**Kick-off: modular welding table, 4000 x 2000**

Fabricators who build frames and machine bases need a large, flat table to locate, clamp and weld on. Many already own smaller tables and will join this one to them. We plan 150 a year.

**It must fit**
- The 28 mm accessory system: 28 mm holes through 25 mm of plate. On top they have a 100 mm grid, starting 50 mm from each edge. All four upright faces have two rows, 50 and 150 mm below the top, at 50 mm pitch from 50 mm in.
- The clamping bolts, which spread behind the plate. Each hole needs free room behind it, 40 mm deep and 32 mm across.
- Neighbouring tables 850 mm high.

**Targets**
- Carry 8,000 kg spread over the top, with a safety of 1.5 against yield.
- Flat within 1 mm once levelled, and no more than 1 mm of further sag at full load.
- Any one support may see 2,000 kg. Customers' floors allow no more than that at a point, and 5 MPa under it.
- Withstand 2 kN sideways at one support when the empty table is shoved.
- Take up floor that is 8 mm high or 25 mm low at a support, with a local slope of 4 degrees. One person levels the empty table with hand tools.
- Complete mass under 2,800 kg, for customers' cranes.
- Working faces of at least 400 HV, against spatter and hammering.
- Nobody works under a lifted table during installation.
- Fitters can set parts square by eye.
- Our name on both long sides, clear of anything clamped there.

Use is indoors, on concrete, among spatter and grinding dust.

We are a general fabrication and machining firm: sheet, plate, tube and bar work, welding, turning, milling and painting. Outside suppliers offer castings, forgings, mouldings, extrusions, heat treatment, plating and standard parts.

The designer's answer:

**What the accessories settle**

The hole system fixes more than the load does. Every working face is 25 mm thick, on top and on all four sides. A lower row of holes 150 mm down needs a wall round it, so I make the body 200 deep, with that row 50 above the underside. This gives 800 holes in the top and 472 in the walls.

The bolts pull against the back of each hole, so the back gets a 3 mm chamfer for them to bear on. The mouth gets 2 mm. Whatever stiffens the body must stay out of the bolts' way.

**Keeping a 25 mm top flat**

Allowing 2,500 kg for the table itself, the supports carry 10,500 kg in all. A strip 500 wide across the table takes 10,500 x 9.81 x 500/4000 = 12.88 kN.

A plain 25 mm plate spanning the 1,950 between the long walls would sag about 9 mm under that. A thicker plate no longer suits the bolts. A rib 15 x 170 under each strip makes it about 41 times as stiff, and the sag falls to about 0.2 mm. Ribs therefore run every 500 both ways, seven across and three along.

They stand midway between rows of top holes, 28.5 from rib face to hole edge. They do land directly behind some wall holes. There the rib ends are cut back 50 deep and 40 wide.

The ribs cross in half laps. At a lap's relieved corners 81 mm of cross rib remains. If that had to carry the bending alone, the stress would be 12.88 kN x 1,950/8 over 15 x 81²/6, or about 191 MPa. S355 yields at about 355.

**Eight legs instead of six**

Six legs would be simpler to level. The middle pair would then carry about 30% of the total each, or 3,160 kg against the 2,000 allowed.

With eight, the middle legs stand at x = -530 and +530 and carry about 17% each, or 1,770 kg. The longest span of a side is 1,400. Its wall alone, less two holes, sees about 41 MPa and sags about 0.4 mm.

**Fixing legs without going underneath**

Screws driven up from below would put a fitter under the lifted body. Welded-on legs would make the body 785 tall for milling and furnace work. The top holes offer a third way: a 24 mm screw head passes through a 28 mm hole.

Each leg therefore has four M16 x 30 socket screws on a 100 square, directly under four top holes. They are dropped in and tightened from above. At 200 Nm each pulls about 200/(0.2 x 0.016) = 62 kN. A 2 kN shove at a fully extended foot, 654 below the joint, gives 1.3 kNm, or 13 kN on a pair of screws.

A loose leg would tip on its ball-jointed foot while a body came down on it, and want a hand beneath. The legs therefore go on at the works, with the body on trestles, and the table travels complete.

The screws pass through pads 25 thick, welded into the body flush with its underside. Counterbores 12 deep sink the heads to 29 above the underside. A clamping bolt's end in the lower wall holes comes down to 34.

Corner pads are 150 x 150 and welded to two walls. Middle pads have only one wall, so a cross rib is notched to sit on them and act as a gusset. The middle legs of a row mirror each other, so each stands 30 outside its rib. Turned the same way, one of them would stand 30 inside, and the span beyond it would grow to 1,460. The pads are 250 long, which gives them nearly as much weld on one wall as a corner pad has on two.

**The leg and its foot**

A leg is 90 x 90 x 5 tube in S235. The shove bends it to about 29 MPa. Its axis stands 70 in from the table's edges. The head plate, S355 and 17 thick, holds one diameter of M16 thread after its countersink and reaches inward round the screws. The lower end is closed by a 25 mm plug tapped M24.

An M24 spindle in C45 screws into that plug. From the 850 setting it moves 10 in and 30 out, and at least 22 mm of thread stays engaged. A thin nut locks it.

With nothing to stop it, a foot could be unscrewed until it came out. A 28 mm disc on the spindle's upper end therefore meets the plug at 30 out. An M10 screw with threadlocker holds the disc, and both go in through a 30 mm hole in the head plate. That leaves 5 mm of plate beside the nearest M16 thread, where a nut has 4.

Standing on its bare end, the spindle would press 19.6 kN on 452 mm², or 43 MPa. A 90 mm disc brings this to 3.6 MPa. The spindle's ball end lets the disc tilt 6 degrees, and a washer and circlip keep it on when the table is lifted.

**Making a true body from hot-welded plate**

At 150 a year, plate cut by plasma needs no patterns or dies. Welding pulls it out of shape, though, so nothing on the body that must be accurate is finished before welding.

- Top and walls are cut oversize, welded, stress relieved and then milled. All holes are drilled afterwards, from outside.
- The outer weld grooves are cut deep enough to leave 6 mm of weld after milling.
- Ribs are used as cut. Their laps have 2 mm of play.
- All eight pads are milled in one plane on the finished body.
- Nitriding hardens the faces. It runs at about 500 C, below the stress relief at about 580, to limit new movement. The layer is oxidised black in the same furnace and oiled.
- Spindles and discs are turned from bar and zinc plated. Legs are powder coated, with seats and threads masked.

Screws, nuts, washers, circlips, threadlocker and welding wire are bought.

**Marks and name**

Engraved lines every 100, midway between the holes, run both ways across the top. The badge is a 1 mm aluminium oval, bonded in a recess 1.4 deep between the two rows of holes. With 0.2 of glue it lies 0.2 under the face, so a square clamps flat over it.

**Order of assembly**

1. Lay the top face down. Add the long ribs, whose laps then face up, and drop the cross ribs over them.
2. Weld on ends, sides and pads, and fill the grooves.
3. Relieve, mill, drill, nitride and oxidise. Bond in the badges.
4. Weld the head plate to each tube, then face and tap it while the far end is open. Weld in the tapped plug, and coat the leg.
5. Build each foot and screw it into its leg. Lower the stop disc and its screw through the head plate on a long key, and tighten.
6. Rest the body on trestles 700 high, bring each leg to its pad from beside and screw it on from above.
7. At the customer's, set the complete table down by crane and level.

**Check against the brief**

- **Hole system, 4000 x 2000 and 850 high:** met.
- **Room behind holes:** met. The tightest places, the rib ends, give 50 deep and 40 wide, and at 40 deep the rounded end is still 34 wide.
- **8,000 kg at a safety of 1.5:** met by hand calculation. The rib laps have 1.9. An extended spindle, with 2,000 kg and the shove together, sees about 199 MPa against some 300 for C45, or 1.5.
- **Flat within 1 mm:** to be tested.
- **Sag under 1 mm:** about 0.6 worked for rib and side together. The laps add some, so it is to be tested.
- **2,000 kg at a support:** met for strength. The share of 1,770 kg holds only if the feet are levelled evenly, so this needs checking at installation. How far out of height one foot may stand before a support sees 2,000 must be worked out before release.
- **Floor pressure:** met, 3.6 MPa.
- **2 kN shove:** met.
- **Floor 8 high or 25 low, 4 degrees:** met, with 10, 30 and 6.
- **Levelling by one person:** to be tested. A middle foot at its even share needs about 20 Nm, or 80 N on a 250 spanner. A foot that briefly lifts its neighbours' share needs more.
- **Mass:** met, about 2,450 kg. The top alone is 1,470.
- **400 HV:** to be tested. I expect 450 or more.
- **No work under a lifted table:** met. The legs are already on when the table arrives, and at 2,450 kg complete it stays 350 under the cranes' 2,800. It is levelled from beside, once it stands on its feet.
- **Setting by eye:** met.
- **Name:** missed so far. Both badges have their places, but are still blank, as the brief doesn't give the name or its lettering. These must be settled and the engraving drawn before release, and cut before the badges are bonded in.

One weak spot remains. The table must not be dragged loaded: 1,770 kg at a friction of 0.4 would bend an extended spindle.

design.py (build123d, millimetres) builds the pieces and their assembly, and ends with product, the parts list, where each made piece names the folder of its shop programs. Its other words: bodies: what moves as one, the first standing still; joins: how the copies of a body hold; joints: a tree, each at 0 in the pose drawn; flexible: thin and springy; stops: copies that meet at the end of a range; order: each copy with the way it comes from, and how far; show: about six seconds of the product at work; in_place: wound, tied or threaded where it sits; carries: the load of its use; yearly: how many are made in a year; spec: the ratings, loads, sizes and flows of such a product.

FILE: design.py
"""Modular welding table 4000 x 2000 x 200 with 28 mm bores, on eight levelling legs."""
import math

from build123d import *


# Body: one weldment, stress relieved, machined, nitrided and oxidised black
LENGTH, WIDTH, DEPTH = 4000, 2000, 200
HEIGHT = 850  # working height
PLATE = 25  # top and walls, the grip of a clamping bolt
WALL_H = DEPTH - PLATE
UNDERSIDE = HEIGHT - DEPTH
END_L = WIDTH - 2 * PLATE  # the ends stand between the sides
EDGE_R, CORNER_R = 3, 6  # top edges, upright corners; they meet in a mitre, with no blend
LOWER_CHAMFER = 1
BEVEL = 6  # 45 degree weld grooves of the outer seams, as deep as this under the finished faces

# Bores: weld table 28 (holes 28, grid 100, plate 25)
BORE = 28
GRID = 100
SIDE_PITCH = 50
MOUTH = 2
BACK_CHAMFER = 3  # the clamping bolt's balls bear on it
LINE_W = 1.5  # engraved lines, midway between the rows of bores
LINE_DEPTH = LINE_W / 2  # a vee of 90 degrees
LINE_MARGIN = 150  # a wall's line stops this short of the corners and of the badge's middle
WALL_MID = DEPTH / 2  # height of the line and the badge, with a row of bores to each side

# Badge: a blank oval, bonded into a dry recess with an elastic adhesive
BADGE_L, BADGE_H, BADGE_T = 72, 38, 1
BADGE_PLAY = 0.3
BADGE_RECESS, GLUE = 1.4, 0.2  # it lies under the face, so that squares clamp flat over it

# Ribs, half-lapped, midway between the rows of top bores
RIB_T, RIB_H, RIB_PITCH = 15, 170, 500
LAP_PLAY, LAP_R = 2, 3  # play at one flank of a lap and between the floors, and the relief at their corners
RELIEF_L, RELIEF_W = 50, 40  # room for a clamping bolt behind each side bore

# Legs
LEG_OFF = 20  # both ways from a top bore to a leg's axis
LEG_INSET = GRID / 2 + LEG_OFF
TUBE, TUBE_WALL, TUBE_R = 90, 5, 8
LEG_Z, TUBE_Z = 65, 70  # lower ends of bottom plate and tube; the step between them takes a fillet weld
HEAD, HEAD_T, HEAD_R = 104, 17, 5  # its thickness, for one diameter of thread
EAR_R = 18
BOTTOM_T, BOTTOM_PLAY, BOTTOM_R = 25, 1.5, 5  # a plug in the tube's end, laid against two of its walls
TUBE_L = UNDERSIDE - HEAD_T - TUBE_Z
PAD, PAD_T = 2 * (GRID - PLATE), 25  # in the angle of two walls, under four top bores
MIDDLE_PAD = 250  # along a side, under a leg rib
PAD_BEVEL = 10  # weld groove along each wall, under the finished seat
PAD_GAP = 5  # from a middle pad to the end of its notch in the rib
WELD_CLIP = 12  # a corner pad clears the fillet weld between the walls
PAD_OFF = GRID / 2 - LEG_OFF  # both ways from a leg's axis to the middle of its pad

# Leg screws ISO 4762 M16 x 30, class 8.8, 200 Nm: each goes in, and is tightened, through the top bore over it
PAD_HOLES = [(x * GRID / 2, y * GRID / 2) for x in (-1, 1) for y in (-1, 1)]
SCREW_AT = [(x + PAD_OFF, y + PAD_OFF) for x, y in PAD_HOLES]
SCREW_D, SCREW_L, SCREW_HOLE, COUNTERBORE = 16, 30, 17.5, 26
SCREW_GRIP = SCREW_L - HEAD_T  # pad left under a head, which is sunk clear of the bolts in the side bores
SCREW_HEAD, SCREW_KEY, SOCKET_DEPTH = 24, 14, 8.8
LEAD_IN = 1  # countersink of the tapped holes

# Levelling foot, heights from the floor
THREAD_D, PITCH = 24, 3  # M24 coarse, ISO 261
THREAD_Z, SPINDLE_TOP = 40, 120  # the thread's ends
FLATS, FLATS_Z, FLATS_H = 19, 28, 12  # for a spanner
BALL_Z, SWIVEL = 26, 6  # the spindle's greased ball end tilts in the disc by so many degrees
SEAT_R, SEAT_ANGLE = 13, 55  # the seat's arc touches the ball this far from the axis, clear of both edges
PIN_D, PIN_Z = 12, 1.5  # carries washer and circlip
DISC_D, RIM_H = 90, 8
BOSS_D, BOSS_Z, BOSS_TOP_D, DISC_H = 48, 11, 40, 25
STEP_Z, STEP_W, STEP_RISE = 17, 3, 1  # the shoulder halfway up the boss
BOSS_R = 1.5
PIN_HOLE, RECESS_D, RECESS_H = 16, 30, 8.5
BREAK, THREAD_CHAMFER = 0.5, 2
NUT_AF, NUT_T = 36, 12
TRAVEL_IN = 10
TRAVEL_OUT = SPINDLE_TOP - LEG_Z - BOTTOM_T  # 30, where the stop disc meets the bottom plate

# Stop disc on the spindle's upper end, held by a screw ISO 4762 M10 x 16 with threadlocker
STOP_DISC_D, STOP_DISC_BORE, STOP_DISC_T = 28, 11, 6
STOP_D, STOP_L, STOP_HEAD, STOP_KEY, STOP_SOCKET = 10, 16, 16, 8, 5
STOP_HOLE = 15  # depth of the tapped hole in the spindle
STOP_ACCESS = 30  # hole in the head plate, through which disc and screw go in

# Washer ISO 7089 M12 on a circlip DIN 471 12 x 1: they keep the disc on when the table is lifted
WASHER_D, WASHER_BORE, WASHER_T = 24, 13, 2.5
CLIP_Z, CLIP_T, CLIP_SLOT, CLIP_GROOVE = 3.5, 1, 1.1, 11.5
CLIP_LUG, CLIP_B, CLIP_HOLE, CLIP_WIDE, CLIP_GAP = 3.3, 1.8, 1.7, 3.4, 3.3


def stations(length, pitch):
    """Places one pitch apart about the middle, the outer ones a pitch in from the ends."""
    return [-length / 2 + pitch * i for i in range(1, length // pitch)]


BORE_ROWS = (WALL_MID - GRID / 2, WALL_MID + GRID / 2)
SIDE_LINES = [(-LENGTH / 2 + LINE_MARGIN, -LINE_MARGIN), (LINE_MARGIN, LENGTH / 2 - LINE_MARGIN)]
END_LINES = [(-WIDTH / 2 + LINE_MARGIN, WIDTH / 2 - LINE_MARGIN)]
CORNER_X, LEG_Y = LENGTH / 2 - LEG_INSET, WIDTH / 2 - LEG_INSET
LEG_RIBS_X = [-RIB_PITCH, RIB_PITCH]
PLAIN_RIBS_X = [x for x in stations(LENGTH, RIB_PITCH) if x not in LEG_RIBS_X]
MIDDLE_X = RIB_PITCH + PAD_OFF  # the leg rib runs midway between the leg's screws
# x, y, and the turn that points the head plate inward
CORNER_LEGS = [(-CORNER_X, -LEG_Y, 0), (CORNER_X, -LEG_Y, 90), (CORNER_X, LEG_Y, 180), (-CORNER_X, LEG_Y, 270)]
MIDDLE_LEGS = [(-MIDDLE_X, -LEG_Y, 0), (MIDDLE_X, -LEG_Y, 90), (-MIDDLE_X, LEG_Y, 270), (MIDDLE_X, LEG_Y, 180)]
LEGS = CORNER_LEGS + MIDDLE_LEGS
VEE = [(-LINE_W / 2, 0), (0, -LINE_DEPTH), (LINE_W / 2, 0)]


def bore_shape():
    """A bore with both its chamfers; z = 0 is the plate's inner face."""
    r = BORE / 2
    with BuildPart() as bore:
        with BuildSketch(Plane.XZ):
            Polygon((0, 0), (r + BACK_CHAMFER, 0), (r, BACK_CHAMFER), (r, PLATE - MOUTH),
                    (r + MOUTH, PLATE), (0, PLATE), align=None)
        revolve(axis=Axis.Z)
    return bore.part


def make_top_plate():
    bore = bore_shape()
    with BuildPart() as top:
        Box(LENGTH, WIDTH, PLATE, align=(Align.CENTER, Align.CENTER, Align.MIN))
        fillet(top.edges().group_by(Axis.Z)[-1], EDGE_R)
        with BuildSketch():
            RectangleRounded(LENGTH, WIDTH, CORNER_R)
        extrude(amount=PLATE, mode=Mode.INTERSECT)
        for plane, across, along in ((Plane.XZ, LENGTH, WIDTH), (Plane.YZ, WIDTH, LENGTH)):
            with BuildSketch(plane):  # grid lines
                with Locations([(at, PLATE) for at in stations(across, GRID)]):
                    Polygon(*VEE, align=None)
            extrude(amount=along / 2, both=True, mode=Mode.SUBTRACT)
        with GridLocations(GRID, GRID, LENGTH // GRID, WIDTH // GRID):
            add(bore, mode=Mode.SUBTRACT)
    return top.part


def wall(length, face_length, lines):
    """A wall lying flat, outer face up, with its lower edge on the x axis."""
    bore = bore_shape()
    with BuildPart() as plate:
        Box(length, WALL_H, PLATE, align=(Align.CENTER, Align.MIN, Align.MIN))
        outer, upper = plate.faces().sort_by(Axis.Z)[-1], plate.faces().sort_by(Axis.Y)[-1]
        # An end is bevelled where it butts on the sides; a side, where the top's seam runs round the corners
        ends = (outer if length < face_length else upper).edges().sort_by(Axis.X)
        chamfer([outer.edges().sort_by(Axis.Y)[-1], ends[0], ends[-1]], BEVEL)
        chamfer(plate.edges().group_by(Axis.Z)[-1].sort_by(Axis.Y)[0], LOWER_CHAMFER)
        for start, end in lines:
            with BuildSketch(Plane.YZ.offset(start)):
                with Locations((WALL_MID, PLATE)):
                    Polygon(*VEE, align=None)
            extrude(amount=end - start, mode=Mode.SUBTRACT)
        with Locations([(x, y) for x in stations(face_length, SIDE_PITCH) for y in BORE_ROWS]):
            add(bore, mode=Mode.SUBTRACT)
    return plate.part


def make_side_plate():
    blank = wall(LENGTH, LENGTH, SIDE_LINES)
    with BuildPart() as side:
        add(blank)
        with BuildSketch(Plane.XZ):  # the body's rounded corners
            RectangleRounded(LENGTH, 2 * PLATE, CORNER_R)
        extrude(amount=-WALL_H, mode=Mode.INTERSECT)
        with BuildSketch(Plane.XY.offset(PLATE)):
            with Locations((0, WALL_MID)):
                Ellipse(BADGE_L / 2 + BADGE_PLAY, BADGE_H / 2 + BADGE_PLAY)
        extrude(amount=-BADGE_RECESS, mode=Mode.SUBTRACT)
    return side.part


def make_end_plate():
    return wall(END_L, WIDTH, END_LINES)


def make_weld_metal():
    """What fills the walls' grooves once it is milled flush: a ring under the top, and a seam down each corner."""
    with BuildPart() as seams:
        with BuildSketch(Plane.XY.offset(WALL_H - BEVEL)):
            RectangleRounded(LENGTH, WIDTH, CORNER_R)
        extrude(amount=BEVEL)
        with BuildSketch(Plane.XY.offset(WALL_H - BEVEL)):
            Rectangle(LENGTH, WIDTH)
        extrude(amount=BEVEL, taper=45, mode=Mode.SUBTRACT)
        with BuildSketch():
            with Locations((LENGTH / 2, END_L / 2)):
                Polygon((0, 0), (-BEVEL, 0), (0, -BEVEL), align=None)
            mirror(about=Plane.XZ)
            mirror(about=Plane.YZ)
        extrude(amount=WALL_H, dir=(0, 0, 1))
    return seams.part


def rib(span, lap_side, on_pads=False):
    """A rib lying flat, its top edge on the x axis; the laps open at that edge (0) or the other (1)."""
    half = span / 2 - PLATE
    upper, lower = (row - WALL_H for row in reversed(BORE_ROWS))
    with BuildPart() as plate:
        with BuildSketch():
            Rectangle(2 * half, RIB_H, align=(Align.CENTER, Align.MAX))
            with Locations([(x, y) for x in (-half, half) for y in (upper, lower)]):
                SlotOverall(2 * RELIEF_L, RELIEF_W, mode=Mode.SUBTRACT)
            with Locations((-half, upper), (half, upper)):  # the upper relief runs out at the top
                Rectangle(2 * RELIEF_L, RELIEF_W, align=(Align.CENTER, Align.MIN), mode=Mode.SUBTRACT)
            if on_pads:  # the lower relief runs out into a notch for the pad
                with Locations((-half, lower), (half, lower)):
                    Rectangle(2 * RELIEF_L, RELIEF_W, align=(Align.CENTER, Align.MAX), mode=Mode.SUBTRACT)
                with Locations((-half, -WALL_H), (half, -WALL_H)):
                    RectangleRounded(2 * (PAD + PAD_GAP), 2 * PAD_T, LAP_R, mode=Mode.SUBTRACT)
            with Locations([(x + LAP_PLAY / 2, -lap_side * RIB_H) for x in stations(span, RIB_PITCH)]):
                Rectangle(RIB_T + LAP_PLAY, RIB_H + LAP_PLAY, mode=Mode.SUBTRACT)
                with GridLocations(RIB_T + LAP_PLAY, RIB_H + LAP_PLAY, 2, 2):
                    Circle(LAP_R, mode=Mode.SUBTRACT)
        extrude(amount=RIB_T / 2, both=True)
    return plate.part


def make_cross_rib():
    return rib(WIDTH, 0)


def make_leg_rib():
    return rib(WIDTH, 0, on_pads=True)


def make_long_rib():
    return rib(LENGTH, 1)


def pad(length, walls):
    """A pad about the middle of its screws, seat down; it meets a wall at the low end of each axis in `walls`."""
    with BuildPart() as plate:
        Box(length, PAD, PAD_T, align=(Align.CENTER, Align.CENTER, Align.MIN))
        chamfer([plate.edges().group_by(Axis.Z)[0].sort_by(axis)[0] for axis in walls], PAD_BEVEL)
        with Locations([(x, y, PAD_T) for x, y in PAD_HOLES]):
            CounterBoreHole(SCREW_HOLE / 2, COUNTERBORE / 2, PAD_T - SCREW_GRIP)
    return plate.part


def make_leg_pad():
    blank = pad(PAD, [Axis.X, Axis.Y])
    with BuildPart() as corner:
        add(blank)
        with BuildSketch():
            with Locations((-PAD / 2, -PAD / 2)):
                RegularPolygon(WELD_CLIP, 4)
        extrude(amount=PAD_T, mode=Mode.SUBTRACT)
    return corner.part


def make_middle_pad():
    return pad(MIDDLE_PAD, [Axis.Y])


def make_badge():
    with BuildPart() as badge:
        with BuildSketch():
            Ellipse(BADGE_L / 2, BADGE_H / 2)
        extrude(amount=BADGE_T)
    return badge.part


def make_leg_tube():
    with BuildPart() as tube:
        with BuildSketch():
            RectangleRounded(TUBE, TUBE, TUBE_R)
            RectangleRounded(TUBE - 2 * TUBE_WALL, TUBE - 2 * TUBE_WALL, TUBE_R - TUBE_WALL, mode=Mode.SUBTRACT)
        extrude(amount=TUBE_L)
    return tube.part


def make_head_plate():
    with BuildPart() as head:
        with BuildSketch() as plan:
            RectangleRounded(HEAD, HEAD, HEAD_R)
            with Locations((PAD_OFF, PAD_OFF)):
                RectangleRounded(GRID + 2 * EAR_R, GRID + 2 * EAR_R, EAR_R)
            fillet([v for v in plan.vertices() if math.isclose(min(v.X, v.Y), -LEG_OFF - EAR_R)
                    and math.isclose(max(v.X, v.Y), HEAD / 2)], HEAD_R)  # the two inside corners
            Circle(STOP_ACCESS / 2, mode=Mode.SUBTRACT)
        extrude(amount=HEAD_T)
        with Locations([(x, y, HEAD_T) for x, y in SCREW_AT]):
            CounterSinkHole(SCREW_D / 2, SCREW_D / 2 + LEAD_IN, counter_sink_angle=90)  # M16
    return head.part


def make_bottom_plate():
    plug = TUBE - 2 * TUBE_WALL - BOTTOM_PLAY
    with BuildPart() as bottom:
        with BuildSketch():
            with Locations((-BOTTOM_PLAY / 2, -BOTTOM_PLAY / 2)):
                RectangleRounded(plug, plug, BOTTOM_R)
        extrude(amount=BOTTOM_T)
        with Locations(-Plane.XY):
            CounterSinkHole(THREAD_D / 2, THREAD_D / 2 + LEAD_IN, counter_sink_angle=90)  # M24
    return bottom.part


def make_spindle():
    # The tailstock's centre hole, in its upper end, is drilled out and tapped for the stop screw
    r = THREAD_D / 2
    with BuildPart() as spindle:
        with BuildSketch(Plane.XZ) as section:
            with Locations((0, BALL_Z)):
                Circle(r)
                Rectangle(r, SPINDLE_TOP - BALL_Z, align=(Align.MIN, Align.MIN))
            with Locations((0, PIN_Z)):
                Rectangle(PIN_D / 2, BALL_Z - PIN_Z, align=(Align.MIN, Align.MIN))
            split(bisect_by=Plane.YZ)
            chamfer(section.vertices().group_by(Axis.Y)[-1].sort_by(Axis.X)[-1], THREAD_CHAMFER)
            chamfer(section.vertices().group_by(Axis.Y)[0].sort_by(Axis.X)[-1], BREAK)
            with Locations((CLIP_GROOVE / 2, CLIP_Z)):
                Rectangle(PIN_D, CLIP_SLOT, align=(Align.MIN, Align.MIN), mode=Mode.SUBTRACT)
        revolve(axis=Axis.Z)
        with BuildSketch(Plane.XY.offset(FLATS_Z)):
            Circle(THREAD_D)
            Rectangle(2 * THREAD_D, FLATS, mode=Mode.SUBTRACT)
        extrude(amount=FLATS_H, mode=Mode.SUBTRACT)
        with Locations((0, 0, SPINDLE_TOP)):
            CounterSinkHole(STOP_D / 2, STOP_D / 2 + LEAD_IN, depth=STOP_HOLE, counter_sink_angle=90)  # M10
    return spindle.part


def make_foot_disc():
    with BuildPart() as disc:
        with BuildSketch(Plane.XZ) as section:
            Polygon((RECESS_D / 2, 0), (DISC_D / 2 - BREAK, 0), (DISC_D / 2, BREAK), (DISC_D / 2, RIM_H),
                    (BOSS_D / 2, BOSS_Z), (BOSS_D / 2, STEP_Z), (BOSS_D / 2 - STEP_W, STEP_Z + STEP_RISE),
                    (BOSS_TOP_D / 2, DISC_H), (PIN_HOLE / 2, DISC_H),
                    (PIN_HOLE / 2, RECESS_H), (RECESS_D / 2, RECESS_H), align=None)
            fillet([v for v in section.vertices() if v.X > RECESS_D / 2 and v.Y >= RIM_H], BOSS_R)
            with Locations(Vector(0, BALL_Z) + Vector(0, SEAT_R - THREAD_D / 2).rotate(Axis.Z, SEAT_ANGLE)):
                Circle(SEAT_R, mode=Mode.SUBTRACT)
        revolve(axis=Axis.Z)
    return disc.part


def make_lock_nut():
    with BuildPart() as nut:
        Cylinder(NUT_AF / math.sqrt(3), NUT_T, align=(Align.CENTER, Align.CENTER, Align.MIN))
        chamfer(nut.edges().filter_by(GeomType.CIRCLE), NUT_T / 5)
        with BuildSketch():
            RegularPolygon(NUT_AF / 2, 6, major_radius=False)
            Circle(THREAD_D / 2, mode=Mode.SUBTRACT)
        extrude(amount=NUT_T, mode=Mode.INTERSECT)
    return nut.part


def socket_screw(d, length, head, key, socket):
    """A screw ISO 4762; z = 0 is the underside of its head."""
    with BuildPart() as screw:
        Cylinder(head / 2, d, align=(Align.CENTER, Align.CENTER, Align.MIN))
        chamfer(screw.edges().sort_by(Axis.Z)[-1], d / 10)
        Cylinder(d / 2, length, align=(Align.CENTER, Align.CENTER, Align.MAX))
        with BuildSketch(Plane.XY.offset(d)):
            RegularPolygon(key / 2, 6, major_radius=False)
        extrude(amount=-socket, mode=Mode.SUBTRACT)
    return screw.part


def make_leg_screw():
    return socket_screw(SCREW_D, SCREW_L, SCREW_HEAD, SCREW_KEY, SOCKET_DEPTH)


def make_stop_screw():
    return socket_screw(STOP_D, STOP_L, STOP_HEAD, STOP_KEY, STOP_SOCKET)


def make_stop_disc():
    with BuildPart() as disc:
        with BuildSketch():
            Circle(STOP_DISC_D / 2)
            Circle(STOP_DISC_BORE / 2, mode=Mode.SUBTRACT)
        extrude(amount=STOP_DISC_T)
    return disc.part


def make_washer():
    with BuildPart() as washer:
        with BuildSketch():
            Circle(WASHER_D / 2)
            Circle(WASHER_BORE / 2, mode=Mode.SUBTRACT)
        extrude(amount=WASHER_T)
    return washer.part


def make_circlip():
    inner = CLIP_GROOVE / 2  # it sits on the groove's floor
    across = CLIP_GAP / 2 + CLIP_WIDE / 2  # from the middle to a plier hole
    with BuildPart() as ring:
        with BuildSketch() as flat:
            with Locations((0, 0.2 * CLIP_B)):
                Circle(inner + 0.8 * CLIP_B)  # off centre: the ring thins towards its lugs
            with Locations((-across, -0.6 * inner), (across, -0.6 * inner)):
                Rectangle(CLIP_WIDE, inner + CLIP_LUG, align=(Align.CENTER, Align.MAX))
            Circle(inner + CLIP_LUG, mode=Mode.INTERSECT)
            Circle(inner, mode=Mode.SUBTRACT)
            Rectangle(CLIP_GAP, inner + 2 * CLIP_LUG, align=(Align.CENTER, Align.MAX), mode=Mode.SUBTRACT)
            fillet(flat.vertices(), 0.15 * CLIP_B)
            down = math.sqrt((inner + CLIP_LUG - CLIP_HOLE) ** 2 - across**2)
            with Locations((-across, -down), (across, -down)):
                Circle(CLIP_HOLE / 2, mode=Mode.SUBTRACT)  # for the pliers
        extrude(amount=CLIP_T)
    return ring.part


def upright(turn, out, z):
    """Stands a flat piece up, its z = 0 face `out` from the middle; turn 0 looks to -y."""
    return Rot(0, 0, turn) * Location((0, -out, z), (90, 0, 0))


def on_legs(z, offsets=((0, 0),), legs=LEGS):
    return [Location((x, y, z), (0, 0, turn)) * Location(at) for x, y, turn in legs for at in offsets]


if __name__ == "__main__":
    side_plate, end_plate, badge = make_side_plate(), make_end_plate(), make_badge()
    cross_rib, leg_rib, long_rib = make_cross_rib(), make_leg_rib(), make_long_rib()
    leg_pad, middle_pad = make_leg_pad(), make_middle_pad()
    leg_tube, head_plate, bottom_plate = make_leg_tube(), make_head_plate(), make_bottom_plate()
    spindle, foot_disc, lock_nut, circlip = make_spindle(), make_foot_disc(), make_lock_nut(), make_circlip()
    leg_screw, washer = make_leg_screw(), make_washer()
    stop_disc, stop_screw = make_stop_disc(), make_stop_screw()
    assembly = Compound(children=[
        Location((0, 0, HEIGHT - PLATE)) * make_top_plate(),  # Top plate-1
        *[upright(turn, WIDTH / 2 - PLATE, UNDERSIDE) * side_plate for turn in (0, 180)],  # Side plate
        *[upright(turn, LENGTH / 2 - PLATE, UNDERSIDE) * end_plate for turn in (270, 90)],  # End plate
        Location((0, 0, UNDERSIDE)) * make_weld_metal(),  # Weld metal-1
        *[upright(90, x, HEIGHT - PLATE) * cross_rib for x in PLAIN_RIBS_X],  # Cross rib
        *[upright(90, x, HEIGHT - PLATE) * leg_rib for x in LEG_RIBS_X],  # Leg rib
        *[upright(180, y, HEIGHT - PLATE) * long_rib for y in stations(WIDTH, RIB_PITCH)],  # Long rib
        *[place * leg_pad for place in on_legs(UNDERSIDE, [(PAD_OFF, PAD_OFF)], CORNER_LEGS)],  # Leg pad
        *[Location((x, y, UNDERSIDE), (0, 0, turn)) * middle_pad
          for y, turn in ((PAD_OFF - LEG_Y, 0), (LEG_Y - PAD_OFF, 180)) for x in LEG_RIBS_X],  # Middle pad
        *[upright(turn, WIDTH / 2 - BADGE_RECESS + GLUE, UNDERSIDE + WALL_MID) * badge for turn in (0, 180)],  # Badge
        *[place * head_plate for place in on_legs(UNDERSIDE - HEAD_T)],  # Head plate
        *[place * leg_tube for place in on_legs(TUBE_Z)],  # Leg tube
        *[place * bottom_plate for place in on_legs(LEG_Z)],  # Bottom plate
        *[place * leg_screw for place in on_legs(UNDERSIDE + SCREW_GRIP, SCREW_AT)],  # Leg screw
        *[place * spindle for place in on_legs(0)],  # Spindle
        *[place * lock_nut for place in on_legs(LEG_Z - NUT_T)],  # Lock nut
        *[place * foot_disc for place in on_legs(0)],  # Foot disc
        *[place * washer for place in on_legs(CLIP_Z + CLIP_T)],  # Washer
        *[place * circlip for place in on_legs(CLIP_Z)],  # Circlip
        *[place * stop_disc for place in on_legs(SPINDLE_TOP)],  # Stop disc
        *[place * stop_screw for place in on_legs(SPINDLE_TOP + STOP_DISC_T)],  # Stop screw
    ])


def copies(name, count):
    return [f"{name}-{n}" for n in range(1, count + 1)]


UP, DOWN = [0, 0, 1], [0, 0, -1]
NUMBERS = range(1, len(LEGS) + 1)
SIDES, ENDS = copies("Side plate", 2), copies("End plate", 2)
LEG_RIBS, LONG_RIBS = copies("Leg rib", len(LEG_RIBS_X)), copies("Long rib", WIDTH // RIB_PITCH - 1)
CROSS_RIBS = copies("Cross rib", len(PLAIN_RIBS_X)) + LEG_RIBS
PADS = copies("Leg pad", len(CORNER_LEGS)) + copies("Middle pad", len(MIDDLE_LEGS))
PAD_PLATES = [(SIDES[y > 0], (ENDS if abs(x) == CORNER_X else LEG_RIBS)[x > 0]) for x, y, _ in LEGS]
TURN_IN, TURN_OUT = (360 * travel / PITCH for travel in (TRAVEL_IN, TRAVEL_OUT))
# The body's black is its nitride layer, post-oxidised in the furnace and oiled, and no blackening bath
BODY_STEEL = {"material": "structural steel S355", "finish": "blackened steel"}
LEG_STEEL = {"material": "mild steel S235", "finish": "black paint"}  # powder, masked on seat and threads

# MAG welds. The grooves of walls and pads are filled before the body is relieved and milled. Fillets have legs of 6
# inside the body, 5 under the head plates and 4 round the bottom plates. Only the walls' weld metal is drawn
WELDS = [
    *[("Top plate-1", under) for under in SIDES + ENDS + CROSS_RIBS + LONG_RIBS],
    *[("Weld metal-1", plate) for plate in ["Top plate-1", *SIDES, *ENDS]],
    *[(side, across) for side in SIDES for across in ENDS + CROSS_RIBS],
    *[(along, across) for along in LONG_RIBS for across in ENDS + CROSS_RIBS],
    *[(leg_pad, plate) for leg_pad, plates in zip(PADS, PAD_PLATES) for plate in plates],
    *[(f"Leg tube-{n}", f"{plate}-{n}") for n in NUMBERS for plate in ("Head plate", "Bottom plate")],
]


def leg_steps(n):
    """The foot is screwed into the welded leg, and the leg to its pad from above, through the top bores."""
    return [
        {"group": f"foot {n}", "steps": [
            {"put": [f"Spindle-{n}"]},
            {"put": [f"Lock nut-{n}"], "from": UP, "travel": 80},  # screwed on
            {"put": [f"Foot disc-{n}"], "from": DOWN, "travel": 40},
            {"put": [f"Washer-{n}"], "from": DOWN, "travel": 20},
            {"put": [f"Circlip-{n}"], "from": DOWN, "travel": 20}]},
        {"group": f"leg {n}", "steps": [
            {"put": [f"Leg tube-{n}"]},
            {"put": [f"Head plate-{n}"], "from": UP, "travel": 30},
            {"put": [f"Bottom plate-{n}"], "from": DOWN, "travel": 40},
            {"put": [f"@foot {n}"], "from": DOWN, "travel": 70},  # screwed in, once the leg is coated
            {"put": [f"Stop disc-{n}"], "from": UP, "travel": UNDERSIDE},  # through the head plate
            {"put": [f"Stop screw-{n}"], "from": UP, "travel": UNDERSIDE}]},
        {"put": [f"@leg {n}"], "from": DOWN, "travel": 50},
        {"put": copies("Leg screw", n * len(SCREW_AT))[-len(SCREW_AT):], "from": UP, "travel": DEPTH + SCREW_L},
    ]


def foot_joints(n, x, y):
    return [
        {"name": f"level {n}", "type": "screw", "on": "table", "moves": f"spindle {n}", "at": [x, y, LEG_Z],
         "axis": DOWN, "pitch": PITCH, "range": [-TURN_IN, TURN_OUT], "after": {f"lock {n}": TURN_IN},
         "holds_by": [f"Lock nut-{n}", f"Bottom plate-{n}"]},
        # The nut follows the foot over its adjustment; downward it ends at the thread's run-out, drawn plain
        {"name": f"lock {n}", "type": "screw", "on": f"spindle {n}", "moves": f"nut {n}", "at": [x, y, LEG_Z],
         "axis": DOWN, "pitch": PITCH, "range": [-TURN_OUT, TURN_IN], "after": {f"level {n}": TURN_OUT}},
        {"name": f"swivel {n}", "type": "ball", "on": f"spindle {n}", "moves": f"disc {n}", "at": [x, y, BALL_Z],
         "axis": UP, "range": [-SWIVEL, SWIVEL]},
    ]


def middle_feet(joint, angle):
    return {f"{joint} {n}": angle for n, leg in zip(NUMBERS, LEGS) if leg in MIDDLE_LEGS}


product = {
    "name": "Modular welding table 4000 x 2000",
    "yearly": 150,
    "pieces": {
        "Top plate": {"folder": "top_plate", **BODY_STEEL},
        "Side plate": {"folder": "side_plate", **BODY_STEEL},
        "End plate": {"folder": "end_plate", **BODY_STEEL},
        "Cross rib": {"folder": "cross_rib", **BODY_STEEL},
        "Leg rib": {"folder": "leg_rib", **BODY_STEEL},
        "Long rib": {"folder": "long_rib", **BODY_STEEL},
        "Leg pad": {"folder": "leg_pad", **BODY_STEEL},
        "Middle pad": {"folder": "middle_pad", **BODY_STEEL},
        "Weld metal": {"bought": "MAG welding wire ISO 14341-A G 46 4 M21 4Si1, as deposited", **BODY_STEEL},
        "Badge": {"folder": "badge", "material": "aluminium 5052-H32", "finish": "aluminium"},
        "Leg tube": {"folder": "leg_tube", **LEG_STEEL},
        "Head plate": {"folder": "head_plate", **LEG_STEEL, "material": "structural steel S355"},
        "Bottom plate": {"folder": "bottom_plate", **LEG_STEEL, "threads": [
            {"male": False, "d": THREAD_D, "pitch": PITCH, "from": [0, 0, 0], "to": [0, 0, BOTTOM_T]}]},
        "Spindle": {"folder": "spindle", "material": "steel C45", "finish": "zinc steel", "threads": [
            {"male": True, "d": THREAD_D, "pitch": PITCH, "from": [0, 0, THREAD_Z], "to": [0, 0, SPINDLE_TOP]}]},
        "Foot disc": {"folder": "foot_disc", "material": "free-cutting steel 11SMnPb30", "finish": "zinc steel"},
        "Stop disc": {"folder": "stop_disc", "material": "steel C45", "finish": "zinc steel"},
        "Lock nut": {"bought": "ISO4035 M24"},
        "Leg screw": {"bought": "ISO4762 M16x30"},
        "Stop screw": {"bought": "ISO4762 M10x16"},
        "Washer": {"bought": "ISO7089 M12"},
        "Circlip": {"bought": "shaft circlip DIN 471 12 x 1, groove 11.5 x 1.1", "material": "spring steel",
                    "finish": "blackened spring steel", "grams": 0.5, "flexible": True},
    },
    "bodies": {
        "table": ["Top plate-1"],
        **{f"spindle {n}": [f"Spindle-{n}", f"Washer-{n}", f"Circlip-{n}", f"Stop disc-{n}", f"Stop screw-{n}"]
           for n in NUMBERS},
        **{f"nut {n}": [f"Lock nut-{n}"] for n in NUMBERS},
        **{f"disc {n}": [f"Foot disc-{n}"] for n in NUMBERS},
    },
    "joins": [
        *[[a, b, "weld"] for a, b in WELDS],
        *[[oval, side, "glue"] for oval, side in zip(copies("Badge", 2), SIDES)],
    ],
    "joints": [joint for n, (x, y, _) in zip(NUMBERS, LEGS) for joint in foot_joints(n, x, y)],
    "stops": [{"joint": f"level {n}", "at": at, "between": [stop, f"Bottom plate-{n}"]}
              for n in NUMBERS for at, stop in ((-TURN_IN, f"Lock nut-{n}"), (TURN_OUT, f"Stop disc-{n}"))],
    "order": [  # the body is welded face down, and machined and nitrided before badges and legs go on
        {"put": ["Top plate-1"]},
        *[{"put": plates, "from": DOWN, "travel": DEPTH} for plates in (LONG_RIBS, CROSS_RIBS, ENDS, SIDES)],
        {"put": PADS, "from": DOWN, "travel": 30},
        {"put": ["Weld metal-1"], "in_place": "poured"},  # laid molten in the grooves
        {"put": ["Badge-1"], "from": [0, -1, 0], "travel": 10},
        {"put": ["Badge-2"], "from": [0, 1, 0], "travel": 10},
        *[step for n in NUMBERS for step in leg_steps(n)],
    ],
    "show": [
        {"move": middle_feet("lock", TURN_IN), "seconds": 1.5},
        {"move": middle_feet("level", -TURN_IN), "seconds": 1.5},
        {"move": middle_feet("level", 0), "seconds": 1.5},
        {"move": middle_feet("lock", 0), "seconds": 1.5},
    ],
    "carries": [{"on": ["Top plate-1"], "newtons": 78500}],  # 8,000 kg, spread over the top
    "spec": {
        "size": [LENGTH, WIDTH, HEIGHT],
        "grams": 2501000,
        "mates": [
            ["Top plate-1", "weld table 28", [GRID * 1.5 - LENGTH / 2, GRID * 1.5 - WIDTH / 2, HEIGHT], UP],
            ["Side plate-1", "weld table 28", [GRID * 2.5, -WIDTH / 2, UNDERSIDE + BORE_ROWS[1]], [0, -1, 0]],
            ["End plate-1", "weld table 28", [-LENGTH / 2, GRID * 2.5, UNDERSIDE + BORE_ROWS[1]], [-1, 0, 0]],
        ],
        "loads": [
            {"on": "Foot disc-5", "newtons": 19600, "way": UP},  # 2,000 kg on one leg
            {"on": "Foot disc-5", "newtons": 2000, "way": [0, 1, 0]},  # the empty table pushed over the floor
        ],
    },
}
